To: Design
From: Engineering manager
Subject: Kick-off, micro servo for model aircraft

Builders of small radio-controlled aircraft need a cheap spare servo that moves a control surface to the angle the receiver commands. We want our own position servo in the 9 g class. Expect 300,000 a year. It is a cheap product, so cost decides wherever function allows.

**Performance**
- Travel of 90° each way.
- Stall torque 0.16 N m at 4.8 V, taking no more than 3.4 W.
- 60° in 0.15 s or less, unloaded, at running speed.
- Holds 0.5 kg at a 10 mm arm for long periods.
- With the motor held still, the arm rocks by no more than 3°.
- A jammed control surface must not burn it out.

**Size and mass**
- No more than 10 g with its lead.
- No more than 29 mm high overall, and no more than 16 mm below the mounting face.

**What it must fit**
- The usual micro servo mount: a cut-out of 23.5 by 12.5 mm and two 2 mm tapping screws 28.8 mm apart. It may be tilted in, lead end first.
- Arms already on sale: 20 fine serrations, 4.1 mm over the crests and 3.8 mm at the roots, with a central tapping screw in a 1.5 mm hole.
- Receiver: a JR three-way plug, 2.54 mm pitch, for 0.64 mm pins, supply in the middle, on at least 150 mm of lead. Supply 4.8 to 6 V. Pulses every 20 ms, 0.5 to 2.5 ms long, 1.5 ms neutral, 3 V high or more.

**Use**
- It sits inside the airframe, out of the rain but in damp air.
- After a crash, the owner must be able to replace whatever has broken between motor and arm, with a small screwdriver.

We have a toolroom, presses, turning and gear cutting, plastics and metal moulding, wire work and electronics assembly. The usual trade suppliers of small motors, sensors, fasteners and cable are open to us.

The designer's answer:

**The ratio comes first**

Torque and speed pull against each other, so I start with the motor. A bought brushed motor of 8 by 10 mm section gives 1.25 mN m at stall and 16,000 rpm unloaded on 4.8 V. It draws 0.7 A at stall, or 3.4 W. I allow 2 % loss in the bridge and 10 % in each of four gear stages. The torque target then needs a ratio of at least 0.16 / (0.001225 × 0.9⁴) = 199. The speed target, 60° in 0.15 s, is 67 rpm and allows at most 16,000 / 66.7 = 240. I settle on 5.5 × 3.6 × 3.4 × 3 = 202.

Three stages would save a gear, but each would need about 5.6:1. At 6.5 mm centres the last pinion would have a pitch radius of 0.98 mm, and eight teeth on it a module of 0.245. With four stages that module is 0.4. At the same face width the smaller teeth would see roughly 90 MPa at stall, and acetal yields at about 65. A wider face would not save them: on a 1.2 mm pin only about 0.15 mm would be left between bore and tooth root. Four stages it is.

**Fitting it into 12 mm**

The cut-out allows a body 23 by 12 mm, with 0.25 mm free on each side. The motor stands upright with its shaft parallel to the output, so every stage is a plain spur pair. Laid along the case, its 14 mm length with the shaft, beside a 9 mm potentiometer, would take 23 mm, and only 21.2 mm lies between the end walls. Upright, the length adds up: 0.8 mm wall, 8.2 mm motor pocket, 0.9 mm partition, 12.2 mm board room, 0.9 mm wall. Across the case, a 10 mm motor with 0.1 mm on each side leaves two 0.9 mm walls.

A separate shaft for each stage, in a line, would spread the axes over 5.2 + 3 × 6.5 = 24.7 mm, longer than the case. So the gears alternate between two axes 6.5 mm apart. The first and third run on a fixed steel pin. The second spins on the potentiometer's brass shaft, and the output gear sits on top of that same shaft. The potentiometer therefore reads the output directly, past all the gear play.

The wheels reach a radius of up to 5.24 mm and need 0.1 mm of air. That leaves walls of only about 0.55 mm beside them, so each of the three large wheels runs in a scallop of the top cover.

**Teeth that grow with the torque**

The modules run 0.2, 0.28, 0.3 and 0.4 mm, and the faces 0.6, 0.8, 1.6 and 3.5 mm. At stall the third gear carries about 60 mN m, which is 60 / 1.625 = 37 N on its pinion's teeth. With a form factor near 0.43 the root sees 37 / (3.5 × 0.4 × 0.43) = 61 MPa. The lasting load gives about a third of that. Brass gears would remove the worry, but the four plastic gears weigh about 0.7 g and brass is six times as dense. The extra 3.5 g would break the 10 g limit.

The three loaded gears are moulded acetal. The thin first gear is nylon, because it carries little and swells along with the case. At 300,000 a year a steel mould for each gear is easily justified. Each compound gear is gated in a dimple of its underside, so the gate's stub cannot rub.

The pin is 1.2 by 12 mm, hardened 420 stainless, cropped from wire and ground. As a beam simply supported at both ends, with 40 N at the last pinion, it sees 40 × 5.65 × 2.1 / 7.75 = 61 N mm, or 360 MPa, which hardened steel carries easily.

**Keeping the last mesh off the potentiometer**

If the output ran only in a hole through the tower's roof, the tooth force would act about 2.5 mm below the bearing and bend the potentiometer's shaft. I hang a sleeve from the roof instead, down into a recess in the output wheel. Its land is 3.8 mm long and begins below the middle of the teeth. The mean pressure is 40 / (4.4 × 3.8) = 2.4 MPa. The force acts near the sleeve's lower end, where the pressure is several times that, so wear is to be tested. I still choose a greased plain bearing, because ball bearings would add cost.

A lug on the output gear meets shoulders in the tower at 95° each way. That is 190° in all, inside the potentiometer's 210° track.

**Three case parts, four screws**

The motor goes in from below and the gears from above, so the case opens at both ends: a middle case with a gear deck, and two covers. All three are moulded in PA6, which flows into the thin walls and stays tough. Damp is the price: 0.7 % swelling opens the 6.5 mm centres by 0.045 mm. Four 1.2 by 17 mm screws run from the bottom cover through the middle case and form their threads in the top cover. Beside the motor only 0.3 mm lies between can and screw, too little for a wall, so those two screws lie in grooves open to the pocket.

The output's bore and the pin's upper seat are formed by one mould core, which fixes their spacing. The seams have no seal, since the servo stays out of the rain.

**Board and lead**

The board, 11.9 by 9.9 by 0.8 mm, lies below the potentiometer, whose three pins pass straight through it and are soldered. That does away with sensor wires. Two 0.5 mm wires go to the motor. An input transistor lets a 3 V pulse switch a controller that runs on up to 5.4 V.

On a 6 V supply the full voltage would raise the tooth stress to 61 × 6 / 4.8 = 76 MPa, so the controller gives the motor no more than 4.8 V. After a second of stall it halves that, which cuts the heat to about a quarter.

The flat three-core lead leaves through a rubber grommet. Middle case and bottom cover together squeeze its waist by 0.2 mm, and ears inside the wall take a pull.

**Assembly and repair**

Pin and potentiometer are pressed into the middle case. The motor, with its pinion on, slides in from below; its nose centres in the deck and its flats stop it turning. The board follows with the lead attached and is soldered from the open side. Then come gears one, two and three, the output gear, the top cover, the bottom cover and the screws.

For a repair, four screws free the top cover and the gears lift off. The output gear grips only the shaft's flats, by small crush ribs, so it pulls off too. The same screws hold the bottom cover, which the owner must keep in place meanwhile.

**Against the memo**

- Travel: met, 90° each way with stops 5° beyond.
- Stall torque: 0.00125 × 0.98 × 202 × 0.9⁴ = 0.16 N m, with nothing in hand, and only for about a second before the drive is halved; to be tested. Power: 4.8 × 0.7 = 3.4 W, right at the limit; to be tested.
- Speed: 0.126 s for 60° by calculation, from the bare motor's speed. Gears, grease and potentiometer may drag by about 0.19 mN m at the motor before 0.15 s is reached; to be tested.
- Holding 0.5 kg at 10 mm: this needs 0.049 N m against 0.053 rated, which only assumes that the motor bears a third of its stall torque for long. Motor heating is to be tested.
- Rocking: the last stage alone gives (0.08 + 0.04 + 0.02) / 4.9 rad = 1.6°, and I estimate 2.5° in all when dry. Swelling adds 2 × 0.045 × tan 24.5° / 4.9 rad = 0.5° there and some 0.2° in the stages before, so damp takes it to about 3.2°, over the limit. The 0.08 mm play of the output's neck must shrink, or the case needs a plastic that swells less. To be tested, also when damp.
- Jammed surface: the drive is cut back; to be tested.
- Mass: about 9 g by sum; to be weighed.
- Height: met, 25.8 mm of 29 overall and 13.8 mm of 16 below the mounting face.
- Mount: the body fits and the holes match the screws' spacing. At 2 mm they would leave the screws no clearance, so they are 2.2 mm, which still leaves 1.8 − 1.1 = 0.7 mm of tab beyond them. The grommet stands 2 mm out of the end, so the servo goes in tilted and the rubber may have to flex; to be tried.
- Arms, plug and lead: met, with 20 serrations of 4.1 over 3.8 mm, a 1.5 mm screw hole, three sockets at 2.54 mm with the supply in the middle, and about 180 mm of lead against 150.
- Supply and pulses: provided for in the circuit's description, but the board's parts and the controller's program aren't in the model yet; to be tested.
- Damp: contact ratios should stay just over 1 with play and swelling together; to be tested.
- Repair with a screwdriver: met, but only the four moulded gears come off singly. The steel pin and the motor's pinion are pressed in place, and the potentiometer, whose shaft carries the second gear, is soldered to the board. I therefore list the middle case as a spare with pin, motor, pinion, potentiometer, board and lead already fitted, so that the four screws exchange them all; it may cost nearly as much as a new servo.
- Cost: not costed; parts, moulds and that spare must be priced before release.

The weak spots stay open. Stall leaves the teeth little margin, so a forced arm or a crash can strip them. The stop lug bears on about 1 mm², which is some 40 MPa at stall, and the cover's nylon yields at about 45. A wider last gear face and a deeper lug have to be worked out; the height limit leaves 3.2 mm for them. The running fits are closer than general moulding tolerance, so their core pins must be ground to suit the first shots.

design.py (build123d, millimetres) builds the pieces and their assembly, and ends with product, the parts list, where each made piece names the folder of its shop programs. Its other words: bodies: what moves as one, the first standing still; joins: how the copies of a body hold; joints: a tree, each at 0 in the pose drawn; stops: copies that meet at the end of a range; couples: gears, screws, belts and cables; cables: drawn only; order: each copy with the way it comes from, and how far; show: about six seconds of the product at work; stands: false if it is held, hung or bolted down; mounted: what a wall, door or bench holds; part_of: the larger machine; yearly: how many are made in a year; spec: the ratings, loads, sizes and flows of such a product; drives: what moves each axis; tools: tool points with their payload.

FILE: design.py
"""Micro RC servo of the 9 g class: three-part case, four spur stages (202 : 1), potentiometer feedback."""

import math
from collections import namedtuple

from build123d import *


# The case is drawn upright: X along it toward the lead, Y across, Z up the output shaft from the bottom face.
LENGTH, WIDTH, CORNER_R = 23, 12, 0.6  # at the lower seam, where the case is widest
DRAFT, WALL, EDGE_R, ROOM_R = 0.5, 0.9, 0.15, 0.3
LOWER_SEAM, UPPER_SEAM, ROOF, TOWER_TOP = 3.6, 13.8, 19.3, 22.4
TOWER_WALL = 0.8
CEILING, TOWER_CEILING = ROOF - WALL, TOWER_TOP - TOWER_WALL
ROOM_X, ROOM_Y = LENGTH / 2 - WALL, WIDTH / 2 - WALL
OUTPUT_X, PIN_X = 5.1, -1.4
LEAD_IN, FLARE = 0.3, 0.15  # the depth of a lead-in, and its width where a wall is too thin for 45 degrees
SLIP, PLAY, SNUG, PRESS, POT_PRESS = 0.1, 0.05, 0.02, 0.03, 0.1  # on the diameter of locating and press fits
BORE_PLAY, NECK_PLAY = 0.04, 0.08  # of the greased running fits, whose core pins are ground to suit the first shots
END_FLOAT, SEAT_FLOAT = 0.1, 0.1  # of the gears along their axes, and of motor and board over the bottom cover

# Top cover
TAB_SPAN, TAB_WIDTH, TAB_THICK, TAB_BLEND = 32.4, 10, 2, 0.9
MOUNT_PITCH, MOUNT_D = 28.8, 2.2  # for the two 2 mm tapping screws of a micro servo mount
TOWER_R, LOBE_R, LOBE_X = 5.85, 2.95, -1.5
RING_D, RING_H, BUTTON_D, BUTTON_H = 5.8, 0.2, 2.4, 0.3
PIT_X, PIT_D, PIT_DEPTH, GATE_D = 0.5, 1.9, 0.3, 0.6
PANEL_X, PANEL_L, PANEL_W, PANEL_DEPTH = -8, 6, 10.4, 0.1
EJECTOR_X, EJECTOR_Y, EJECTOR_D, EJECTOR_DEPTH = 13, 3, 1.6, 0.05
TIP_GAP = 0.1  # between tooth tips and the cover
PIN_BOSS_D, PIN_BOSS_H = 2.4, 0.6
SLEEVE_D, SLEEVE_Z = 6.2, 18.5  # the output's bearing reaches down past the middle of its teeth
TRAVEL, OVERTRAVEL, LUG_ANGLE, STOP_H = 90, 5, 30, 0.65

# Case screws and bottom cover
SCREW_X, SCREW_Y, RELIEF, RELIEF_DEPTH, RELIEF_R, HEAD_D, HEAD_H = 10.2, 4.7, 2.8, 0.8, 1, 2.2, 0.6
SCREW_D, SCREW_L, SCREW_PITCH = 1.2, 17, 0.4
CLEAR_D, GROOVE_W, PILOT_D, PILOT_DEPTH, BOSS_R = 1.3, 1.5, 1, 4.6, 1.3
RIB_XS, RIB_T, RIB_Y, RIB_GROWTH = (2.5, 6), 0.9, 4.3, 0.2  # the board's edges lie between ribs of both case parts
TONGUE_L, TONGUE_H, TONGUE_TAPER = 1, 0.8, 5  # four tongues locate the bottom cover

# Middle case
DECK_TOP, PAD_H = 13.2, 0.2  # the gear deck is sunk below the seam
LIP_X, LIP_T, LIP_H, PEG_D = 7.6, 0.9, 0.7, 0.8  # a lip at the motor's end and two pegs at the lead's locate the top cover
CORE_X, CORE_Y, CORE_D = -0.2, 3.8, 2  # core-outs beside the potentiometer's seat

# Gears. Module and face grow with the torque. At stall, with the whole load on one tooth at its highest point of single contact:
#   stage                              1      2      3      4
#   root of pinion, MPa (Lewis)       32     35     58     61
#   root of wheel, MPa                30     46     57     61
#   contact ratio                   1.29   1.33   1.28   1.26
#   the same, all play taken up     1.12   1.20   1.16   1.12
# The rated torque gives a third of these. Acetal yields at 65 MPa, and the nylon of the first gear at 45.
Teeth = namedtuple("Teeth", "module count pressure_angle shift tip_r root_r")
BACKLASH = 0.02  # with the play of the bores it lets the output rock by about 2.5 degrees
MOTOR_PINION, WHEEL_1 = Teeth(0.2, 8, 25, 0.4, 1.05, 0.61), Teeth(0.2, 44, 25, -0.4, 4.54, 4.1)
PINION_1, WHEEL_2 = Teeth(0.28, 10, 20, 0.5, 1.8, 1.19), Teeth(0.28, 36, 20, -0.28, 5.24, 4.65)
PINION_2, WHEEL_3 = Teeth(0.3, 10, 25, 0.15, 1.85, 1.23), Teeth(0.3, 34, 25, -0.47, 5.2, 4.6)
PINION_3, OUTPUT_WHEEL = Teeth(0.4, 8, 22.5, 0.33, 2.1, 1.26), Teeth(0.4, 24, 22.5, -0.07, 5.18, 4.34)
FACE_1, FACE_2, FACE_3, OUTPUT_FACE, WHEEL_GAP = 0.6, 0.8, 1.6, 3.5, 0.3
GEAR_1_Z = DECK_TOP + PAD_H
GEAR_2_Z = GEAR_1_Z + FACE_1 + WHEEL_GAP
GEAR_3_Z = GEAR_2_Z + FACE_2 + WHEEL_GAP
OUTPUT_Z = GEAR_3_Z + FACE_3 + WHEEL_GAP
DIMPLE_D, DIMPLE_DEPTH, GEAR_GATE_D, STUB_H = 1, 0.25, 0.5, 0.2  # each compound gear's pin gate is sunk into its underside
GATE_1_Y, GATE_2_Y, GATE_3_Y = 1.7, 1.7, 2.7  # outside the thrust faces; the second lies outside the first wheel's reach
MOTOR_X = PIN_X - MOTOR_PINION.module * (MOTOR_PINION.count + WHEEL_1.count) / 2
PINION_Z, PINION_L, PINION_BORE = 13.3, 1.6, 0.79
PIN_D, PIN_L, PIN_Z = 1.2, 12, 10.2

# Output shaft: micro servo spline, nominally 4 mm, 20 teeth
NECK_D, NECK_TOP, SPLINE_TOP = 4.4, 22.8, 25.8
SPLINE_D, SPLINE_ROOT_D, SPLINE_TEETH, SPLINE_END_R, ARM_HOLE_D = 4.1, 3.8, 20, 0.5, 1.5
ARM_HOLE_DEPTH, OUTPUT_RIM_D, ARM_R = 4.4, 6.5, 10
CRUSH_R, CRUSH_H, CRUSH_PITCH = 0.15, 0.02, 0.6  # four ribs that the potentiometer's flats crush

# Bought motor, size M10
MOTOR_D, MOTOR_FLATS, CAN_L, CAP_L, MOTOR_GAP = 10, 8, 9.6, 1.5, 0.1
NOSE_D, NOSE_L, TAIL_D, TAIL_L, MOTOR_SHAFT_D, MOTOR_SHAFT_L = 4, 0.6, 3, 0.5, 0.8, 2.4
MOTOR_TAG_Y, MOTOR_TAG_D, MOTOR_TAG_L = 2.4, 0.8, 0.5
MOTOR_FACE = 12.6  # it bears on the deck's underside
MOTOR_REAR = MOTOR_FACE - CAN_L - CAP_L
PARTITION_X = MOTOR_X + MOTOR_FLATS / 2 + MOTOR_GAP + WALL  # its face toward the board

# Bought potentiometer, 9 mm servo type, whose three long pins go straight through the board
POT_D, POT_H, POT_SEAT_DEPTH, POT_WINDOW_D, POT_KEY_W, POT_KEY_L = 9, 2.6, 2.7, 7.6, 1.2, 0.4
POT_COLLAR_D, POT_RIVET_H, POT_SHAFT_D, POT_FLATS, POT_GRIP = 2.4, 0.4, 1.4, 1, 2.4
POT_PIN_X, POT_PIN_PITCH, POT_PIN_L, POT_PIN_W, POT_PIN_T = 7.2, 2, 7.7, 0.6, 0.3
POT_Z = DECK_TOP - POT_SEAT_DEPTH

# Board: its own origin lies on the case's centre line, its underside on the lower seam
BOARD_T, BOARD_GAP, BOARD_R, POT_HOLE_D = 0.8, 0.15, 0.5, 0.9
LEAD_PAD_X, LEAD_PAD_PITCH, MOTOR_PAD_X, MOTOR_PAD_Y = 9.45, 1.27, -0.45, 2.7

# Lead, its grommet, and its JR plug: three sockets at 2.54 mm for 0.64 mm square pins
CORE_OD = 1
WIRE_OD = 0.5
LEAD_Z = LOWER_SEAM - CORE_OD / 2
FLANGE_W, FLANGE_H, FLANGE_T, SPOUT_W, SPOUT_H, SPOUT_L, SPOUT_TAPER = 5.8, 3.8, 0.8, 4.6, 2.4, 1.2, 10
WAIST_W, WAIST_H, WAIST_SQUEEZE, EAR_T = 4.3, 2.2, 0.2, 0.6
PLUG_L, PLUG_W, PLUG_T, PLUG_PITCH, PLUG_GRIP, PLUG_BEVEL = 14, 8, 2.6, 2.54, 5, 0.6
LATCH_X, LATCH_L, LATCH_W, LATCH_SLIT, WINDOW_L = 5.6, 2.4, 1.2, 0.25, 1.6
PLUG_NOSE, SOCKET, SOCKET_L, HEADER_PIN, HEADER_HOLE = 0.8, 1.8, 11, 0.64, 1

UP = (Align.CENTER, Align.CENTER, Align.MIN)
DOWN = (Align.CENTER, Align.CENTER, Align.MAX)


def level(z):
    return Plane.XY.offset(z)


def inset(z):
    """How far the drafted walls have drawn in at height z."""
    return abs(z - LOWER_SEAM) * math.tan(math.radians(DRAFT))


def polar(radius, degrees):
    return radius * math.cos(math.radians(degrees)), radius * math.sin(math.radians(degrees))


def arc(*points):
    """The arc through three points, each a radius and an angle."""
    return Edge.make_three_point_arc(*(polar(*point) for point in points))


def drafted(sketch, start, end, angle=DRAFT, end_r=0):
    """The sketch, extruded from height start to height end, narrowing on the way, and rounded there by end_r."""
    neutral, solids = Plane((0, 0, start), z_dir=(0, 0, end - start)), []
    for face in sketch.faces():
        prism = Solid.extrude(Pos(0, 0, start) * face, (0, 0, end - start))
        prism = prism.draft([f for f in prism.faces() if abs(f.normal_at().Z) < 0.5], neutral, angle)
        solids.append(prism.fillet(end_r, prism.faces().sort_by(Axis(neutral.origin, neutral.z_dir))[-1].edges()) if end_r else prism)
    return solids


def lead_in(sketch, z, inward):
    """What a pocket's mouth at height z is flared by; the pocket lies above it if inward is 1, below if -1."""
    wider = offset(sketch, FLARE, mode=Mode.PRIVATE)
    return drafted(wider, z, z + inward * 1.5 * LEAD_IN, math.degrees(math.atan2(FLARE, LEAD_IN)))


def funnel(d, inward):
    """The same for a round hole, at the locations that are in force."""
    if inward > 0:
        return Cone(d / 2 + FLARE, d / 2, LEAD_IN, align=UP, mode=Mode.SUBTRACT)
    return Cone(d / 2, d / 2 + FLARE, LEAD_IN, align=DOWN, mode=Mode.SUBTRACT)


def top_edges(part):
    return part.faces().sort_by(Axis.Z)[-1].outer_wire().edges()


def mouth(part, x, y, z, d):
    """The round edge of diameter d about (x, y, z)."""
    rounds = part.edges().filter_by(GeomType.CIRCLE)
    return [e for e in rounds if (e.arc_center - Vector(x, y, z)).length < 0.01 and abs(2 * e.radius - d) < 0.02]


def gear_sketch(teeth, turned=0):
    """Involute spur teeth with fully round roots; the first one points along the angle turned."""
    alpha, pitch = math.radians(teeth.pressure_angle), 360 / teeth.count
    pitch_r = teeth.module * teeth.count / 2
    base_r, root, tip = pitch_r * math.cos(alpha), teeth.root_r, teeth.tip_r
    thickness = teeth.module * (math.pi / 2 + 2 * teeth.shift * math.tan(alpha)) - BACKLASH / 2

    def roll(radius):
        return math.sqrt(max(radius**2 - base_r**2, 0))

    def half(radius):
        turn = roll(radius) / base_r
        return math.degrees(thickness / (2 * pitch_r) + math.tan(alpha) - alpha - turn + math.atan(turn))

    centre = root  # of the root's round, which touches both flanks
    for _ in range(20):
        centre = root + base_r * math.radians(pitch / 2 - half(centre))
    start = max(roll(centre) - (centre - root), 0)
    flank = [math.hypot(base_r, start + (roll(tip) - start) * k / 4) for k in range(5)]
    foot, edges = flank[0], []
    for at in (turned + k * pitch for k in range(teeth.count)):
        edges += [arc(*((r, at + side * half(r)) for r in radii)) for side in (-1, 1) for radii in (flank[:3], flank[2:])]
        edges += [
            arc((tip, at - half(tip)), (tip, at), (tip, at + half(tip))),
            arc((foot, at + half(foot)), (root, at + pitch / 2), (foot, at + pitch - half(foot))),
        ]
    return Face(Wire(edges))


def entry_sketch(pinion, top):
    """The section of the chamfer that leads a wheel into the pinion's teeth from above."""
    with BuildSketch(Plane.XZ) as entry:
        with Locations((pinion.tip_r, top)):
            Polygon((-LEAD_IN, 0), (LEAD_IN, -2 * LEAD_IN), (LEAD_IN, 0), align=None)
    return entry.sketch


def spline_sketch():
    """Fine, round serrations."""
    crest, root, step = SPLINE_D / 2, SPLINE_ROOT_D / 2, 90 / SPLINE_TEETH
    middle = (crest + root) / 2
    return Face(Wire(
        arc((middle, (2 * k - 1) * step), (root if k % 2 else crest, 2 * k * step), (middle, (2 * k + 1) * step)) for k in range(2 * SPLINE_TEETH)
    ))


def sector_sketch(inner, outer, middle, angle):
    """A part of a ring, angle wide about the direction middle."""
    with BuildSketch() as sector:
        Circle(outer)
        Circle(inner, mode=Mode.SUBTRACT)
        Polygon((0, 0), *(polar(2 * outer, middle + k * angle / 2) for k in (-1, 0, 1)), align=None, mode=Mode.INTERSECT)
    return sector.sketch


def outline_sketch(z):
    """The case's outline at height z."""
    with BuildSketch() as outline:
        RectangleRounded(LENGTH - 2 * inset(z), WIDTH - 2 * inset(z), CORNER_R - inset(z))
    return outline.sketch


def corner_sketch(reach, radius):
    """Four squares that reach in from the case's corners."""
    with BuildSketch() as corners:
        with GridLocations(LENGTH, WIDTH, 2, 2):
            RectangleRounded(2 * reach, 2 * reach, radius)
    return corners.sketch


def inside_sketch(less=0):
    """What the walls and the four screw bosses leave free."""
    with BuildSketch() as inside:
        Rectangle(2 * (ROOM_X - less), 2 * (ROOM_Y - less))
        add(corner_sketch(LENGTH / 2 - SCREW_X + BOSS_R + less, BOSS_R), mode=Mode.SUBTRACT)
        fillet([v for v in inside.vertices() if abs(v.X) > SCREW_X + PLAY or abs(v.Y) > SCREW_Y + PLAY], ROOM_R)
    return inside.sketch


def motor_sketch(more=0):
    """The flat-sided section of the motor."""
    with BuildSketch() as section:
        Circle(MOTOR_D / 2 + more)
        Rectangle(MOTOR_FLATS + 2 * more, WIDTH, mode=Mode.INTERSECT)
    return section.sketch


def lower_room_sketch():
    """Motor pocket and board room at the lower seam, as one. Beside the motor the screws lie in open grooves."""
    with BuildSketch() as room:
        add(inside_sketch())
        with Locations((MOTOR_X, 0)):
            Rectangle(LENGTH, WIDTH, align=(Align.MAX, Align.CENTER), mode=Mode.SUBTRACT)
            add(motor_sketch(MOTOR_GAP))
        for y in (-SCREW_Y, SCREW_Y):
            SlotCenterPoint(((MOTOR_X - SCREW_X) / 2, y / 2), (-SCREW_X, y), GROOVE_W)
        on_round = [v for v in room.vertices() if math.isclose(math.hypot(v.X - MOTOR_X, v.Y), MOTOR_D / 2 + MOTOR_GAP, abs_tol=SNUG)]
        fillet([v for v in on_round if v.X < MOTOR_X - PLAY], ROOM_R)
    return room.sketch


def lead_notch():
    """Both case parts close on the grommet's waist, which then grips the lead."""
    with Locations((ROOM_X + WALL / 2, 0, LEAD_Z)):
        return Box(2 * WALL, WAIST_W, WAIST_H - WAIST_SQUEEZE, mode=Mode.SUBTRACT)


def top_cover_skin():
    with BuildPart() as skin:
        with BuildSketch(mode=Mode.PRIVATE) as tabs:  # blended into the case's corners
            RectangleRounded(TAB_SPAN, TAB_WIDTH, CORNER_R)
            blend_span = LENGTH + 2 * TAB_BLEND - CORNER_R
            Rectangle(blend_span, TAB_WIDTH + 2 * CORNER_R)
            with GridLocations(blend_span, TAB_WIDTH + 2 * TAB_BLEND, 2, 2):
                Circle(TAB_BLEND, mode=Mode.SUBTRACT)
            fillet(tabs.vertices().filter_by_position(Axis.X, -LENGTH / 2, LENGTH / 2), EDGE_R)
        add(drafted(tabs.sketch, UPPER_SEAM, UPPER_SEAM + TAB_THICK))
        fillet(top_edges(skin), EDGE_R / 2)
        add(drafted(outline_sketch(UPPER_SEAM), UPPER_SEAM, ROOF))
        fillet(top_edges(skin), EDGE_R)
        with BuildSketch(mode=Mode.PRIVATE) as tower:
            with Locations((OUTPUT_X, 0)):
                Circle(TOWER_R)
            SlotCenterPoint(((LOBE_X + OUTPUT_X) / 2, 0), (LOBE_X, 0), 2 * LOBE_R)
            fillet(tower.vertices().filter_by_position(Axis.X, LOBE_X + EDGE_R, OUTPUT_X), CORNER_R)
        add(drafted(tower.sketch, CEILING, TOWER_TOP))
        fillet(top_edges(skin), EDGE_R)
        with Locations((OUTPUT_X, 0, TOWER_TOP)):  # ring round the shaft
            Cylinder(RING_D / 2, RING_H, align=UP)
        fillet(top_edges(skin), RING_H / 2)
        pit_r = (PIT_D**2 / 4 + PIT_DEPTH**2) / (2 * PIT_DEPTH)
        with Locations((PIT_X, 0, TOWER_TOP - PIT_DEPTH + pit_r)):
            Sphere(pit_r, mode=Mode.SUBTRACT)
        with Locations((PIT_X, 0, TOWER_TOP)):
            Cylinder(GATE_D / 2, WALL / 2, align=DOWN)
        with Locations((PIN_X, 0, TOWER_TOP - PIT_DEPTH)):  # button over the gear pin
            Cylinder(BUTTON_D / 2, BUTTON_H + PIT_DEPTH, align=UP)
        fillet(top_edges(skin), BUTTON_H / 2)
        with BuildSketch(level(ROOF)):  # label panel
            with Locations((PANEL_X, 0)):
                RectangleRounded(PANEL_L, PANEL_W, CORNER_R)
        extrude(amount=-PANEL_DEPTH, mode=Mode.SUBTRACT)
    return skin.part


def make_top_cover():
    with BuildPart() as cover:
        add(top_cover_skin())
        add(drafted(inside_sketch(inset(UPPER_SEAM)), UPPER_SEAM, CEILING, end_r=EDGE_R), mode=Mode.SUBTRACT)  # gear room
        # Each large wheel runs in a scallop of the side walls; the last stage runs in the tower
        for x, teeth, top in (
            (OUTPUT_X, WHEEL_2, GEAR_3_Z + END_FLOAT),
            (PIN_X, WHEEL_3, CEILING),
            (OUTPUT_X, OUTPUT_WHEEL, TOWER_CEILING),
            (PIN_X, PINION_3, TOWER_CEILING),
        ):
            radius = teeth.tip_r + TIP_GAP
            with Locations((x, 0, UPPER_SEAM)):
                Cone(radius + inset(top) - inset(UPPER_SEAM), radius, top - UPPER_SEAM, align=UP, mode=Mode.SUBTRACT)
        with BuildSketch(level(TOWER_CEILING)):  # stop shoulders, which also stiffen the roof round the sleeve
            with Locations((OUTPUT_X, 0)):
                add(sector_sketch(RING_D / 2, TOWER_R - WALL / 2, 180, 360 - 2 * (TRAVEL + OVERTRAVEL) - LUG_ANGLE))
            with Locations((PIN_X, 0)):
                Circle(PINION_3.tip_r + TIP_GAP + PLAY, mode=Mode.SUBTRACT)
        extrude(amount=-STOP_H)
        with Locations((PIN_X, 0, TOWER_CEILING)):  # blind seat of the gear pin
            Cylinder(PIN_BOSS_D / 2, PIN_BOSS_H, align=DOWN)
        with Locations((PIN_X, 0, PIN_Z + PIN_L + PLAY)):
            Cylinder((PIN_D + SNUG) / 2, 2 * WALL, align=DOWN, mode=Mode.SUBTRACT)
        chamfer(mouth(cover, PIN_X, 0, TOWER_CEILING - PIN_BOSS_H, PIN_D + SNUG), FLARE)  # the pin's point does the rest
        with Locations((OUTPUT_X, 0, SLEEVE_Z)):  # plain bearing of the output; its end takes a pull on the shaft
            Cone(SLEEVE_D / 2 - inset(TOWER_CEILING) + inset(SLEEVE_Z), SLEEVE_D / 2, TOWER_CEILING - SLEEVE_Z, align=UP)
            Cylinder((NECK_D + NECK_PLAY) / 2, NECK_TOP - SLEEVE_Z, align=UP, mode=Mode.SUBTRACT)
        chamfer(mouth(cover, OUTPUT_X, 0, SLEEVE_Z, NECK_D + NECK_PLAY), LEAD_IN)
        with Locations(level(UPPER_SEAM)):
            with GridLocations(MOUNT_PITCH, 0, 2, 1):
                Cylinder(MOUNT_D / 2, TAB_THICK, align=UP, mode=Mode.SUBTRACT)
            with GridLocations(2 * EJECTOR_X, 2 * EJECTOR_Y, 2, 2):  # marks of the ejector pins
                Cylinder(EJECTOR_D / 2, EJECTOR_DEPTH, align=UP, mode=Mode.SUBTRACT)
            with GridLocations(2 * SCREW_X, 2 * SCREW_Y, 2, 2):  # pilot holes of the case screws
                Cylinder(PILOT_D / 2, PILOT_DEPTH, align=UP, mode=Mode.SUBTRACT)
                funnel(PILOT_D, 1)
    return cover.part


def rib_sketch(xs, thick):
    """Ribs that stand out of both side walls."""
    with BuildSketch() as ribs:
        with Locations(*((x, side * (RIB_Y + WALL / 2)) for x in xs for side in (-1, 1))):
            Rectangle(thick, WALL + RIB_GROWTH)
    return ribs.sketch


def make_middle_case():
    seat_under, less = POT_Z - WALL, inset(UPPER_SEAM) + PLAY / 2
    with BuildPart() as case:
        add(drafted(outline_sketch(LOWER_SEAM), LOWER_SEAM, UPPER_SEAM))
        spigot = inside_sketch(less)
        add(drafted(spigot, UPPER_SEAM, UPPER_SEAM + LIP_H))
        chamfer(top_edges(case), FLARE, LEAD_IN, reference=case.faces().sort_by(Axis.Z)[-1])
        with Locations((-LIP_X, 0, UPPER_SEAM)):  # only the lip at the motor's end is left of the spigot
            Box(LENGTH, WIDTH, LIP_H, align=(Align.MIN, Align.CENTER, Align.MIN), mode=Mode.SUBTRACT)
        with BuildSketch(level(DECK_TOP)):  # the gear deck
            add(spigot)
            offset(amount=-LIP_T, kind=Kind.INTERSECTION)
            Rectangle(2 * LIP_X, 2 * (ROOM_Y - inset(UPPER_SEAM)))
            with Locations((OUTPUT_X, 0)):
                Circle(POT_D / 2 + LEAD_IN + PLAY)
        extrude(amount=UPPER_SEAM + LIP_H - DECK_TOP, mode=Mode.SUBTRACT)
        peg_x, peg_y = ROOM_X - less - PEG_D / 2, SCREW_Y - BOSS_R - less - PEG_D / 2
        with Locations((peg_x, 0, UPPER_SEAM + LIP_H - LEAD_IN)), GridLocations(0, 2 * peg_y, 1, 2):  # clear of the second wheel
            Cylinder(PEG_D / 2, LIP_H - LEAD_IN, align=DOWN)
            Cone(PEG_D / 2, PEG_D / 2 - FLARE, LEAD_IN, align=UP)
        with BuildSketch(mode=Mode.PRIVATE) as rooms:  # a partition parts motor and board
            add(lower_room_sketch())
            with Locations((PARTITION_X - WALL / 2, 0)):
                Rectangle(WALL, WIDTH, mode=Mode.SUBTRACT)
            fillet(rooms.vertices().filter_by_position(Axis.X, PARTITION_X - WALL - PLAY, PARTITION_X + PLAY), ROOM_R)
        for room, top in zip(rooms.faces().sort_by(Axis.X), (MOTOR_FACE, seat_under)):
            add(drafted(room, LOWER_SEAM, top, end_r=EDGE_R) + lead_in(room, LOWER_SEAM, 1), mode=Mode.SUBTRACT)
        add(drafted(rib_sketch(RIB_XS, RIB_T), seat_under, LOWER_SEAM + BOARD_T))  # the board stops on these
        lead_notch()
        with Locations((MOTOR_X, 0, MOTOR_FACE)):  # centres the motor's nose
            Cylinder((NOSE_D + SNUG) / 2, DECK_TOP - MOTOR_FACE, align=UP, mode=Mode.SUBTRACT)
            funnel(NOSE_D + SNUG, 1)
        with Locations((OUTPUT_X, 0, DECK_TOP)):  # the potentiometer's seat, keyed, with a window for its pins
            CounterBoreHole(POT_WINDOW_D / 2, (POT_D - POT_PRESS) / 2, POT_SEAT_DEPTH, POT_SEAT_DEPTH + WALL)
        chamfer(mouth(case, OUTPUT_X, 0, DECK_TOP, POT_D - POT_PRESS), LEAD_IN)
        with BuildSketch(mode=Mode.PRIVATE) as key_slot:
            with Locations((OUTPUT_X - POT_D / 2, 0)):
                RectangleRounded(2 * POT_KEY_L + SLIP, POT_KEY_W + SNUG, EDGE_R)
        extrude(level(DECK_TOP) * key_slot.sketch, POT_H / 2 - POT_SEAT_DEPTH - SEAT_FLOAT, mode=Mode.SUBTRACT)
        add(lead_in(key_slot.sketch, DECK_TOP, -1), mode=Mode.SUBTRACT)
        with Locations((CORE_X, CORE_Y, seat_under), (CORE_X, -CORE_Y, seat_under)):
            Cone(CORE_D / 2, CORE_D / 2 - inset(MOTOR_FACE) + inset(seat_under), MOTOR_FACE - seat_under, align=UP, mode=Mode.SUBTRACT)
        with Locations((PIN_X, 0, GEAR_1_Z)):  # thrust pad and seat of the gear pin
            Cylinder(PIN_BOSS_D / 2, PAD_H, align=DOWN)
            Cylinder((PIN_D - PRESS) / 2, GEAR_1_Z - PIN_Z, align=DOWN, mode=Mode.SUBTRACT)
            funnel(PIN_D - PRESS, -1)
        with Locations((-SCREW_X, 0, UPPER_SEAM)), GridLocations(0, 2 * SCREW_Y, 1, 2):  # the grooves lead the screws into these
            Hole(CLEAR_D / 2, UPPER_SEAM - MOTOR_FACE + LEAD_IN)
        waist, half = (LOWER_SEAM + UPPER_SEAM) / 2, (UPPER_SEAM - LOWER_SEAM) / 2
        with Locations((SCREW_X, 0, waist)), GridLocations(0, 2 * SCREW_Y, 1, 2):  # screw passages, cored from both ends
            Cone(CLEAR_D / 2, CLEAR_D / 2 + inset(waist), half, align=UP, mode=Mode.SUBTRACT)
            Cone(CLEAR_D / 2 + inset(waist), CLEAR_D / 2, half, align=DOWN, mode=Mode.SUBTRACT)
            with Locations((0, 0, -half)):
                funnel(CLEAR_D + inset(waist), 1)
    return case.part


def make_bottom_cover():
    tongue_xs = (PARTITION_X + (SLIP + TONGUE_L) / 2, SCREW_X - BOSS_R - (SLIP + TONGUE_L) / 2)
    with BuildPart() as cover:
        add(drafted(outline_sketch(LOWER_SEAM), LOWER_SEAM, 0))
        fillet(cover.faces().sort_by(Axis.Z)[0].edges(), EDGE_R)
        room = lower_room_sketch()
        add(drafted(room, LOWER_SEAM, WALL) + lead_in(room, LOWER_SEAM, -1), mode=Mode.SUBTRACT)
        with BuildSketch(level(WALL)):  # the floor steps up over the reliefs; two of these steps keep the motor in
            add(corner_sketch(RELIEF + RELIEF_DEPTH, BOSS_R))
            Rectangle(LENGTH - WALL, WIDTH - WALL, mode=Mode.INTERSECT)
        extrude(amount=MOTOR_REAR - SEAT_FLOAT - WALL)
        with BuildSketch():  # reliefs for the screw heads
            add(corner_sketch(RELIEF, RELIEF_R))
        extrude(amount=RELIEF_DEPTH, mode=Mode.SUBTRACT)
        add(drafted(rib_sketch(RIB_XS, RIB_T), WALL, LOWER_SEAM - SEAT_FLOAT))  # under the board
        add(drafted(rib_sketch(tongue_xs, TONGUE_L + 2 * RIB_GROWTH), WALL, LOWER_SEAM))
        with BuildSketch(mode=Mode.PRIVATE) as tongues:  # they enter the corners of the board room
            with Locations(*((x, side * (RIB_Y + ROOM_Y - SLIP / 2) / 2) for x in tongue_xs for side in (-1, 1))):
                RectangleRounded(TONGUE_L, ROOM_Y - RIB_Y - SLIP / 2, ROOM_R)
        add(drafted(tongues.sketch, LOWER_SEAM, LOWER_SEAM + TONGUE_H, TONGUE_TAPER))
        lead_notch()
        with Locations(level(RELIEF_DEPTH)), GridLocations(2 * SCREW_X, 2 * SCREW_Y, 2, 2):
            Cylinder(CLEAR_D / 2, LOWER_SEAM, align=UP, mode=Mode.SUBTRACT)
            funnel(CLEAR_D, 1)
        with BuildSketch():  # pit round the gate's stub
            Circle(PIT_D / 2)
            Circle(GATE_D / 2, mode=Mode.SUBTRACT)
        extrude(amount=PANEL_DEPTH, mode=Mode.SUBTRACT)
    return cover.part


def compound_gear(wheel, face, pinion, height, shaft_d, gate_y, driven_from, drives_toward):
    """A wheel under a pinion: a gap of the wheel faces its driver, a tooth of the pinion faces the next wheel."""
    with BuildPart() as gear:
        extrude(gear_sketch(pinion, drives_toward), height, dir=(0, 0, 1))
        revolve(entry_sketch(pinion, height), Axis.Z, mode=Mode.SUBTRACT)
        extrude(gear_sketch(wheel, driven_from + 180 / wheel.count), face, dir=(0, 0, 1))
        Cylinder((shaft_d + BORE_PLAY) / 2, height, align=UP, mode=Mode.SUBTRACT)
        funnel(shaft_d + BORE_PLAY, 1)
        with Locations((0, gate_y)):  # the gate's stub stays in this dimple
            Cone(DIMPLE_D / 2, DIMPLE_D / 2 - PLAY, DIMPLE_DEPTH, align=UP, mode=Mode.SUBTRACT)
        with Locations((0, gate_y, DIMPLE_DEPTH)):
            Cylinder(GEAR_GATE_D / 2, STUB_H, align=DOWN)
    return gear.part


def make_gear_1():
    return compound_gear(WHEEL_1, FACE_1, PINION_1, GEAR_3_Z - GEAR_1_Z, PIN_D, GATE_1_Y, 180, 0)


def make_gear_2():
    return compound_gear(WHEEL_2, FACE_2, PINION_2, OUTPUT_Z - GEAR_2_Z - END_FLOAT, POT_SHAFT_D, GATE_2_Y, 180, 180)


def make_gear_3():
    return compound_gear(WHEEL_3, FACE_3, PINION_3, TOWER_CEILING - PIN_BOSS_H - GEAR_3_Z - END_FLOAT, PIN_D, GATE_3_Y, 0, 0)


def make_output_gear():
    web, neck_top, top = SLEEVE_Z - END_FLOAT - OUTPUT_Z, NECK_TOP - OUTPUT_Z, SPLINE_TOP - OUTPUT_Z
    with BuildPart() as gear:
        extrude(level(neck_top) * spline_sketch(), top - neck_top, dir=(0, 0, 1))
        with BuildSketch(Plane.XZ):  # round lead-in for the arm
            with Locations((SPLINE_D / 2 + PLAY - SPLINE_END_R, top - SPLINE_END_R)):
                Rectangle(2 * SPLINE_END_R, 2 * SPLINE_END_R, align=(Align.MIN, Align.MIN))
                Circle(SPLINE_END_R, mode=Mode.SUBTRACT)
        revolve(axis=Axis.Z, mode=Mode.SUBTRACT)
        Cylinder(NECK_D / 2, neck_top, align=UP)
        extrude(gear_sketch(OUTPUT_WHEEL, 180 + 180 / OUTPUT_WHEEL.count), OUTPUT_FACE, dir=(0, 0, 1))
        with BuildSketch():  # the stop lug rises from a filled sector, which never meshes
            add(sector_sketch(OUTPUT_RIM_D / 2, OUTPUT_WHEEL.tip_r, 0, LUG_ANGLE))
        extrude(amount=TOWER_CEILING - END_FLOAT - PLAY - OUTPUT_Z)
        with BuildSketch(level(web)):  # the cover's sleeve stands in this recess
            Circle(OUTPUT_RIM_D / 2)
            Circle(NECK_D / 2, mode=Mode.SUBTRACT)
        extrude(amount=OUTPUT_FACE - web, mode=Mode.SUBTRACT)
        fillet(mouth(gear, 0, 0, web, NECK_D) + mouth(gear, 0, 0, web, OUTPUT_RIM_D), EDGE_R)
        with BuildSketch():  # slides on the potentiometer's shaft and grips only its flats
            Circle((POT_SHAFT_D + SNUG) / 2)
            Rectangle(POT_FLATS + SNUG, 2 * POT_SHAFT_D, mode=Mode.INTERSECT)
            with GridLocations(POT_FLATS + 2 * (CRUSH_R - CRUSH_H), CRUSH_PITCH, 2, 2):
                Circle(CRUSH_R, mode=Mode.SUBTRACT)
        extrude(amount=POT_GRIP, mode=Mode.SUBTRACT)
        Cone(POT_SHAFT_D / 2 + FLARE, POT_FLATS / 2 - FLARE, 2 * LEAD_IN, align=UP, mode=Mode.SUBTRACT)
        with Locations(level(top)):  # for the arm's tapping screw
            Hole(ARM_HOLE_D / 2, ARM_HOLE_DEPTH)
    return gear.part


def make_motor_pinion():
    with BuildPart() as pinion:
        extrude(gear_sketch(MOTOR_PINION), PINION_L, dir=(0, 0, 1))
        revolve(entry_sketch(MOTOR_PINION, PINION_L), Axis.Z, mode=Mode.SUBTRACT)
        Cylinder(PINION_BORE / 2, PINION_L, align=UP, mode=Mode.SUBTRACT)
        funnel(PINION_BORE, 1)
    return pinion.part


def make_gear_pin():
    with BuildPart() as pin:
        Cylinder(PIN_D / 2, PIN_L, align=UP)
        chamfer(pin.edges().filter_by(GeomType.CIRCLE), LEAD_IN)
    return pin.part


def board_sketch():
    """The board fills its room, and is notched for the tongues and the screw bosses."""
    left, right = PARTITION_X + BOARD_GAP, ROOM_X - BOARD_GAP
    with BuildSketch() as outline:
        with Locations(((left + right) / 2, 0)):
            Rectangle(right - left, 2 * (ROOM_Y - BOARD_GAP))
        with Locations((PARTITION_X, 0)), GridLocations(0, 2 * ROOM_Y, 1, 2):
            Rectangle(2 * (TONGUE_L + 2 * BOARD_GAP), 2 * (ROOM_Y - RIB_Y + 2 * BOARD_GAP), mode=Mode.SUBTRACT)
        with Locations((SCREW_X, 0)), GridLocations(0, 2 * ROOM_Y, 1, 2):
            Rectangle(2 * (BOSS_R + TONGUE_L + BOARD_GAP), 2 * (ROOM_Y - SCREW_Y + BOSS_R + BOARD_GAP), mode=Mode.SUBTRACT)
        inner = [v for v in outline.vertices() if left + BOARD_GAP < v.X < right - BOARD_GAP and abs(v.Y) < RIB_Y]
        fillet(inner, BOARD_R)
    return outline.sketch


def make_board():
    with BuildPart() as board:
        extrude(board_sketch(), BOARD_T)
        with Locations((POT_PIN_X, 0, BOARD_T)), GridLocations(0, POT_PIN_PITCH, 1, 3):
            Hole(POT_HOLE_D / 2, BOARD_T)
    return board.part


def make_motor_can():
    with BuildPart() as can:
        extrude(motor_sketch(), -CAN_L)
        fillet(top_edges(can), ROOM_R)
        Cylinder(NOSE_D / 2, NOSE_L, align=UP)
        chamfer(top_edges(can), PLAY)
        Hole((MOTOR_SHAFT_D + SNUG) / 2)
    return can.part


def make_brush_cap():
    with BuildPart() as cap:
        extrude(motor_sketch(), CAP_L)
        Cylinder(TAIL_D / 2, TAIL_L, align=DOWN)
        with GridLocations(0, 2 * MOTOR_TAG_Y, 1, 2):  # solder tags
            Cylinder(MOTOR_TAG_D / 2, MOTOR_TAG_L, align=DOWN)
        Hole((MOTOR_SHAFT_D + SNUG) / 2)
    return cap.part


def make_motor_rotor():
    with BuildPart() as rotor:
        with Locations(level(MOTOR_SHAFT_L)):
            Cylinder(MOTOR_SHAFT_D / 2, MOTOR_SHAFT_L + CAN_L + CAP_L + TAIL_L, align=DOWN)
        chamfer(top_edges(rotor), FLARE)
    return rotor.part


def make_pot_body():
    with BuildPart() as body:
        Cylinder(POT_D / 2, POT_H, align=UP)
        chamfer(mouth(body, 0, 0, 0, POT_D), LEAD_IN)
        with Locations((-POT_D / 2, 0, POT_H)):  # key
            Box(2 * POT_KEY_L, POT_KEY_W, POT_H / 2, align=DOWN)
        chamfer(body.edges().filter_by(Axis.Z).group_by(Axis.X)[0], FLARE)
        Hole((POT_SHAFT_D + SNUG) / 2)
    return body.part


def make_pot_pin():
    with BuildPart() as pin:  # a track end or the wiper; its point finds the board's hole
        Box(POT_PIN_T, POT_PIN_W, POT_PIN_L, align=DOWN)
        tip = pin.faces().sort_by(Axis.Z)[0]
        chamfer(tip.edges().filter_by(Axis.X), POT_PIN_W / 3, POT_PIN_W, reference=tip)
    return pin.part


def make_pot_shaft():
    shoulder = OUTPUT_Z - POT_Z
    with BuildPart() as shaft:
        Cylinder(POT_SHAFT_D / 2, shoulder + POT_GRIP, align=UP)
        chamfer(top_edges(shaft), LEAD_IN)
        Cylinder(POT_COLLAR_D / 2, POT_RIVET_H, align=DOWN)  # riveted end
        with Locations(level(POT_H)):  # the second gear spins on this collar
            Cylinder(POT_COLLAR_D / 2, GEAR_2_Z - POT_Z - POT_H, align=UP)
        with Locations(level(shoulder)), GridLocations(POT_FLATS + POT_SHAFT_D, 0, 2, 1):
            Box(POT_SHAFT_D, POT_SHAFT_D, POT_GRIP, align=UP, mode=Mode.SUBTRACT)
    return shaft.part


def make_case_screw():
    with BuildPart() as screw:
        Cylinder(HEAD_D / 2, HEAD_H, align=UP)
        fillet(top_edges(screw), HEAD_H / 2)
        Cylinder(SCREW_D / 2, SCREW_L, align=DOWN)
        chamfer(screw.faces().sort_by(Axis.Z)[0].edges(), LEAD_IN)
        with BuildSketch(Plane.XZ, Plane.YZ):  # cross recess
            Polygon((-SCREW_D / 2, HEAD_H), (0, 0), (SCREW_D / 2, HEAD_H), align=None)
        extrude(amount=SCREW_D / 8, both=True, mode=Mode.SUBTRACT)
    return screw.part


def make_grommet():
    with BuildPart() as grommet:  # its flange lies against the case's end at z = 0; the lead leaves along z
        with BuildSketch():
            RectangleRounded(FLANGE_H, FLANGE_W, ROOM_R)
        extrude(amount=FLANGE_T)
        fillet(top_edges(grommet), EDGE_R)
        with BuildSketch(level(FLANGE_T)):
            RectangleRounded(SPOUT_H, SPOUT_W, CORNER_R)
        extrude(amount=SPOUT_L, taper=SPOUT_TAPER)
        fillet(top_edges(grommet), EDGE_R)
        Box(WAIST_H, WAIST_W, WALL, align=DOWN)
        with Locations((-CORE_OD / 2, 0, -WALL)):  # two ears behind the wall, under the board, take a pull on the lead
            Box((WAIST_H + CORE_OD) / 2, FLANGE_W, EAR_T, align=(Align.MIN, Align.CENTER, Align.MAX))
            Box(2 * CORE_OD, 3 * CORE_OD, EAR_T, align=DOWN, mode=Mode.SUBTRACT)
        with BuildSketch():
            SlotOverall(3 * CORE_OD, CORE_OD, rotation=90)
        extrude(amount=FLANGE_T + SPOUT_L, both=True, mode=Mode.SUBTRACT)
    return grommet.part


def make_plug_housing():
    with BuildPart() as plug:  # the wires enter at x = 0
        with Locations((PLUG_L, 0)):
            Box(PLUG_L - PLUG_GRIP, PLUG_W, PLUG_T, align=(Align.MAX, Align.CENTER, Align.CENTER))
        chamfer(plug.edges().filter_by(Axis.X).group_by(Axis.Z)[0], PLUG_BEVEL)  # keying bevels
        Box(PLUG_GRIP, PLUG_W, PLUG_T, align=(Align.MIN, Align.CENTER, Align.CENTER))
        with GridLocations(0, PLUG_PITCH, 1, 3):
            Box(2 * (PLUG_L - PLUG_NOSE), SOCKET + PLAY, SOCKET + PLAY, mode=Mode.SUBTRACT)
            Box(2 * PLUG_L, HEADER_HOLE, HEADER_HOLE, mode=Mode.SUBTRACT)
        with BuildSketch(), Locations((LATCH_X, 0)), GridLocations(0, PLUG_PITCH, 1, 3):  # latch fingers and their windows
            Rectangle(LATCH_L + WINDOW_L, LATCH_W + 2 * LATCH_SLIT, align=(Align.MIN, Align.CENTER))
            Rectangle(LATCH_L, LATCH_W, align=(Align.MIN, Align.CENTER), mode=Mode.SUBTRACT)
        extrude(amount=PLUG_T / 2, mode=Mode.SUBTRACT)
    return plug.part


def make_plug_socket():
    with BuildPart() as socket:  # its mouth lies at x = 0
        Box(SOCKET_L, SOCKET, SOCKET, align=(Align.MAX, Align.CENTER, Align.CENTER))
        Box(SOCKET_L, HEADER_PIN, HEADER_PIN, mode=Mode.SUBTRACT)
    return socket.part


CASE = Pos(0, 0, WIDTH / 2) * Rot(90, 0, 0)
SHAFT_WAY, BOTTOM_WAY = [0, -1, 0], [0, 1, 0]
PLUG = Pos(36, -24, PLUG_T / 2) * Rot(0, 0, 180)
# The 180 mm lead's middle core: x, y, z, heading and twist
LEAD_WAY = [
    (19, -3.7, 6, 0, 0), (24, -3.3, 6, 4, 0), (29, -3, 5.9, 8, 0), (38, 1, 5, 40, 15), (47, 11, 3.2, 45, 45),
    (62, 18, 1.2, 0, 80), (76, 18, 0.5, 0, 90), (91, 12, 0.5, -45, 90), (97, -3, 0.5, -90, 90), (91, -18, 0.5, -135, 90),
    (76, -24, 0.5, 180, 90), (61, -24, 0.5, 180, 90), (46, -24, 0.9, 180, 90),
]


def spot(x, y, z):
    """A point of the upright case, where it lies in the product."""
    return [x, -z, y + WIDTH / 2]


def way(x, y, z):
    return [x, -z, y]


def motor_wire(side):
    """From the motor's tag, under the partition, up into the board."""
    z = MOTOR_REAR - MOTOR_TAG_L + WIRE_OD / 2
    bend_r = LOWER_SEAM - z
    return {"d": WIRE_OD, "finish": "white plastic", "through": [
        ["case", spot(MOTOR_X + MOTOR_TAG_D / 2, side * MOTOR_TAG_Y, z), way(1, 0, 0)],
        ["case", spot(MOTOR_PAD_X - bend_r, side * MOTOR_PAD_Y, z), way(1, 0, 0)],
        ["case", spot(MOTOR_PAD_X, side * MOTOR_PAD_Y, LOWER_SEAM), way(0, 0, 1)],
    ]}

def lead_core(k, finish):
    """One core of the flat lead, which leaves the case on edge, turns over and lies flat on the floor; k is 1 for the top core."""
    points = [
        ["case", spot(LEAD_PAD_X, k * CORE_OD, LEAD_Z), [1, 0, 0]],
        ["case", spot(LENGTH / 2 + FLANGE_T + SPOUT_L, k * CORE_OD, LEAD_Z), [1, 0, 0]],
    ]
    for x, y, z, heading, twist in LEAD_WAY:
        ahead, left = Vector(*polar(1, heading)), Vector(*polar(1, heading + 90))
        up, aside = polar(k * CORE_OD, twist)
        points.append(["case", list(Vector(x, y, z + up) + left * aside), list(ahead)])
    mouth_x = PLUG_L - PLUG_NOSE - SOCKET_L
    points += [["case", list((PLUG * Pos(x, k * PLUG_PITCH, 0)).position), [-1, 0, 0]] for x in (0, mouth_x)]
    return {"d": CORE_OD, "finish": finish, "through": points}


if __name__ == "__main__":
    case_screw, pot_pin, plug_socket = make_case_screw(), make_pot_pin(), make_plug_socket()
    screw_places = [CASE * Pos(0, 0, RELIEF_DEPTH) * p * Rot(180, 0, 0) for p in GridLocations(2 * SCREW_X, 2 * SCREW_Y, 2, 2)]
    assembly = Compound(children=[
        CASE * make_middle_case(),  # Middle case-1
        CASE * make_top_cover(),  # Top cover-1
        CASE * make_bottom_cover(),  # Bottom cover-1
        *[place * case_screw for place in screw_places],  # Case screw
        CASE * Pos(PIN_X, 0, PIN_Z) * make_gear_pin(),  # Gear pin-1
        CASE * Pos(MOTOR_X, 0, MOTOR_FACE) * make_motor_can(),  # Motor can-1
        CASE * Pos(MOTOR_X, 0, MOTOR_REAR) * make_brush_cap(),  # Motor brush cap-1
        CASE * Pos(MOTOR_X, 0, MOTOR_FACE) * make_motor_rotor(),  # Motor rotor-1
        CASE * Pos(MOTOR_X, 0, PINION_Z) * make_motor_pinion(),  # Motor pinion-1
        CASE * Pos(PIN_X, 0, GEAR_1_Z) * make_gear_1(),  # First gear-1
        CASE * Pos(OUTPUT_X, 0, GEAR_2_Z) * make_gear_2(),  # Second gear-1
        CASE * Pos(PIN_X, 0, GEAR_3_Z) * make_gear_3(),  # Third gear-1
        CASE * Pos(OUTPUT_X, 0, OUTPUT_Z) * make_output_gear(),  # Output gear-1
        CASE * Pos(OUTPUT_X, 0, POT_Z) * make_pot_body(),  # Potentiometer body-1
        CASE * Pos(OUTPUT_X, 0, POT_Z) * make_pot_shaft(),  # Potentiometer shaft-1
        *[CASE * Pos(POT_PIN_X, k * POT_PIN_PITCH, POT_Z) * pot_pin for k in (-1, 0, 1)],  # Potentiometer pin
        CASE * Pos(0, 0, LOWER_SEAM) * make_board(),  # Control board-1
        CASE * Pos(LENGTH / 2, 0, LEAD_Z) * Rot(0, 90, 0) * make_grommet(),  # Lead grommet-1
        PLUG * make_plug_housing(),  # Plug housing-1
        *[PLUG * Pos(PLUG_L - PLUG_NOSE, k * PLUG_PITCH, 0) * plug_socket for k in (-1, 0, 1)],  # Plug socket
    ])

MOTOR = "brushed DC motor M10, 8 x 10, 12.2 over its bushes, shaft 0.8, 4.8 V, 16000 rpm, stall 1.25 mN m at 0.7 A"
POT = "servo potentiometer 9 mm, 5k linear, 210 deg, brass shaft 1.4 with two flats, three board pins"
JR_PLUG = "servo plug JR, 3 crimp sockets at 2.54 mm, 3 A"
POT_PINS = [f"Potentiometer pin-{n}" for n in (1, 2, 3)]
BLACK, WHITE = "#2b2c30 plastic", "#f1f1f6 plastic"

product = {
    "name": "Micro RC servo, 9 g class",
    "yearly": 300000,
    "pieces": {
        # The case is black nylon: ABS wants 0.9 mm, and the wheels leave walls of 0.55.
        # Damp opens its centres by 0.045, which leaves every contact ratio over 1; key and pins hold the potentiometer
        # Spare part: the middle case with pin, motor, pinion, potentiometer, board and lead already fitted
        "Top cover": {"folder": "top_cover", "material": "PA6", "finish": BLACK},
        "Middle case": {"folder": "middle_case", "material": "PA6", "finish": BLACK},
        "Bottom cover": {"folder": "bottom_cover", "material": "PA6", "finish": BLACK},
        # The three loaded gears are acetal, the thin first one nylon; all run in silicone grease, which is not drawn
        "Output gear": {"folder": "output_gear", "material": "acetal (POM)", "finish": WHITE},
        "Third gear": {"folder": "third_gear", "material": "acetal (POM)", "finish": WHITE},
        "Second gear": {"folder": "second_gear", "material": "acetal (POM)", "finish": WHITE},
        "First gear": {"folder": "first_gear", "material": "PA6", "finish": WHITE},
        "Gear pin": {"folder": "gear_pin", "material": "stainless steel 420", "finish": "stainless steel"},
        "Control board": {"folder": "control_board", "material": "FR4", "finish": "green"},
        "Case screw": {"bought": "pan-head tapping screw for plastics 1.2 x 17, cross recess", "material": "steel", "finish": "nickel", "grams": 0.16,
                       "threads": [{"male": True, "d": SCREW_D, "pitch": -SCREW_PITCH, "from": [0, 0, PILOT_DEPTH - SCREW_L], "to": [0, 0, -SCREW_L]}]},
        "Motor can": {"bought": MOTOR, "material": "steel, nickel plated", "finish": "nickel", "grams": 2.7},
        "Motor brush cap": {"bought": MOTOR, "material": "PA6", "finish": "black plastic", "grams": 0.2},
        "Motor rotor": {"bought": MOTOR, "material": "stainless steel", "finish": "steel", "grams": 0.06},
        "Motor pinion": {"bought": "motor pinion, brass, module 0.2, 8 teeth, bore 0.79", "material": "brass", "finish": "brass", "grams": 0.03},
        "Potentiometer body": {"bought": POT, "material": "PBT-GF30", "finish": "green plastic", "grams": 0.45},
        "Potentiometer shaft": {"bought": POT, "material": "brass", "finish": "brass", "grams": 0.15},
        "Potentiometer pin": {"bought": POT, "material": "brass, tin plated", "finish": "tin", "grams": 0.012},
        "Lead grommet": {"bought": "cord grommet for a flat servo lead 3 x 1, wall 0.9", "material": "rubber", "finish": "black rubber", "grams": 0.04},
        "Plug housing": {"bought": JR_PLUG, "material": "PA6", "finish": "black plastic", "grams": 0.2},
        "Plug socket": {"bought": JR_PLUG, "material": "brass, tin plated", "finish": "tin", "grams": 0.06},
    },
    "bodies": {
        "case": ["Middle case-1"],
        "output": ["Output gear-1", "Potentiometer shaft-1"],
        "third gear": ["Third gear-1"],
        "second gear": ["Second gear-1"],
        "first gear": ["First gear-1"],
        "rotor": ["Motor rotor-1", "Motor pinion-1"],
    },
    "joins": [
        ["Gear pin-1", "Middle case-1", "press"],
        ["Potentiometer body-1", "Middle case-1", "press"],
        ["Motor pinion-1", "Motor rotor-1", "press"],
        ["Output gear-1", "Potentiometer shaft-1", "press"],
        *([pin, "Control board-1", "solder"] for pin in POT_PINS),
    ],
    "joints": [
        {"name": "output", "type": "hinge", "on": "case", "moves": "output", "at": spot(OUTPUT_X, 0, TOWER_TOP), "axis": SHAFT_WAY, "range": [-TRAVEL, TRAVEL]},
        {"name": "third gear", "type": "hinge", "on": "case", "moves": "third gear", "at": spot(PIN_X, 0, GEAR_3_Z), "axis": SHAFT_WAY},
        # The second gear spins on the potentiometer's shaft; its angle is counted from the case
        {"name": "second gear", "type": "hinge", "on": "case", "moves": "second gear", "at": spot(OUTPUT_X, 0, GEAR_2_Z), "axis": SHAFT_WAY},
        {"name": "first gear", "type": "hinge", "on": "case", "moves": "first gear", "at": spot(PIN_X, 0, GEAR_1_Z), "axis": SHAFT_WAY},
        {"name": "rotor", "type": "hinge", "on": "case", "moves": "rotor", "at": spot(MOTOR_X, 0, MOTOR_FACE), "axis": SHAFT_WAY},
    ],
    "stops": [{"joint": "output", "at": side * (TRAVEL + OVERTRAVEL), "between": ["Output gear-1", "Top cover-1"]} for side in (-1, 1)],
    "couples": [
        {"follows": "third gear", "drive": "output", "ratio": -OUTPUT_WHEEL.count / PINION_3.count, "between": ["Third gear-1", "Output gear-1"]},
        {"follows": "second gear", "drive": "third gear", "ratio": -WHEEL_3.count / PINION_2.count, "between": ["Second gear-1", "Third gear-1"]},
        {"follows": "first gear", "drive": "second gear", "ratio": -WHEEL_2.count / PINION_1.count, "between": ["First gear-1", "Second gear-1"]},
        {"follows": "rotor", "drive": "first gear", "ratio": -WHEEL_1.count / MOTOR_PINION.count, "between": ["Motor pinion-1", "First gear-1"]},
    ],
    # 1.25 mN m, less 2 % in the bridge, x 202 x 0.9 a stage = 0.16 N m at stall, a third of it for long; 16000 rpm / 202 = 0.126 s for 60 degrees
    "drives": [{"joint": "output", "by": ["Motor can-1", "Motor rotor-1"], "rated": 0.053, "peak": 0.16, "speed": 470, "brake": False}],
    "tools": [{"on": "Output gear-1", "at": spot(OUTPUT_X + ARM_R, 0, SPLINE_TOP), "payload_kg": 0.5}],  # the push rod's hole in the user's arm
    # Rail V+: 4.8 to 6 V from the receiver, 0.01 A at rest and 0.7 A at stall; red and brown cores to J1.2 and J1.3.
    # Rail VCC: V+ less the drop of D1, 4.1 to 5.4 V, 5 mA, for the controller U1 and the potentiometer.
    # Command: orange core to J1.1, through the input transistor Q5 to U1, whose program closes the position loop at 1 kHz.
    # When the pulses cease U1 stops driving; there is no stop button.
    # Motor: H-bridge Q1 to Q4 (3.6 A), each gate on its own pin of U1; two white wires (32 AWG) from the pads J2.
    # U1 measures its supply and gives the motor 4.8 V at most, and half of that after a second of stall.
    # Potentiometer: its three pins stand in the board at RV1; the wiper goes to U1's ADC.
    # Pins and motor wires are soldered last, on the face that lies open before the bottom cover goes on.
    # The wires' stripped ends go into holes of the board, and are drawn only up to its face
    "cables": [
        lead_core(1, "#fdc03c plastic"),
        lead_core(0, "#ec4a38 plastic"),
        lead_core(-1, "#96584a plastic"),
        *(motor_wire(side) for side in (-1, 1)),
    ],
    "order": [
        {"put": ["Middle case-1"]},
        {"put": ["Gear pin-1"], "from": SHAFT_WAY, "travel": 6},
        {"put": ["Potentiometer body-1", "Potentiometer shaft-1", *POT_PINS], "from": SHAFT_WAY, "travel": 15},
        {"group": "motor", "steps": [
            {"put": ["Motor can-1", "Motor brush cap-1", "Motor rotor-1"]},
            {"put": ["Motor pinion-1"], "from": SHAFT_WAY, "travel": 4},
        ]},
        {"put": ["@motor"], "from": BOTTOM_WAY, "travel": 16},
        {"put": ["Control board-1"], "from": BOTTOM_WAY, "travel": 6},  # over the potentiometer's pins, with the lead soldered on
        {"put": ["Lead grommet-1"], "from": BOTTOM_WAY, "travel": 6},  # comes threaded on the lead
        {"put": ["Plug housing-1", *(f"Plug socket-{n}" for n in (1, 2, 3))], "from": [0, 0, 1], "travel": 15},  # comes crimped on the lead
        {"put": ["First gear-1"], "from": SHAFT_WAY, "travel": 10},
        {"put": ["Second gear-1"], "from": SHAFT_WAY, "travel": 10},
        {"put": ["Third gear-1"], "from": SHAFT_WAY, "travel": 10},
        {"put": ["Output gear-1"], "from": SHAFT_WAY, "travel": 8},
        {"put": ["Top cover-1"], "from": SHAFT_WAY, "travel": 15},
        {"put": ["Bottom cover-1"], "from": BOTTOM_WAY, "travel": 6},
        {"put": [f"Case screw-{n}" for n in (1, 2, 3, 4)], "from": BOTTOM_WAY, "travel": 20},
    ],
    "show": [
        {"move": {"output": TRAVEL}, "seconds": 1},
        {"move": {"output": -TRAVEL}, "seconds": 2},
        {"move": {"output": TRAVEL / 2}, "seconds": 1.4},
        {"move": {"output": -TRAVEL / 2}, "seconds": 1},
        {"move": {"output": 0}, "seconds": 0.6},
    ],
    "part_of": "radio-controlled model aircraft",
    "stands": False,
    "mounted": ["Top cover-1"],
    "spec": {
        "grams": 9,
        "volts": 4.8,
        "watts": 3.4,
        "mates": [["Top cover-1", f"holes {MOUNT_PITCH}"]],
        "loads": [{"joint": "output", "newton_metres": 0.16}],
    },
}
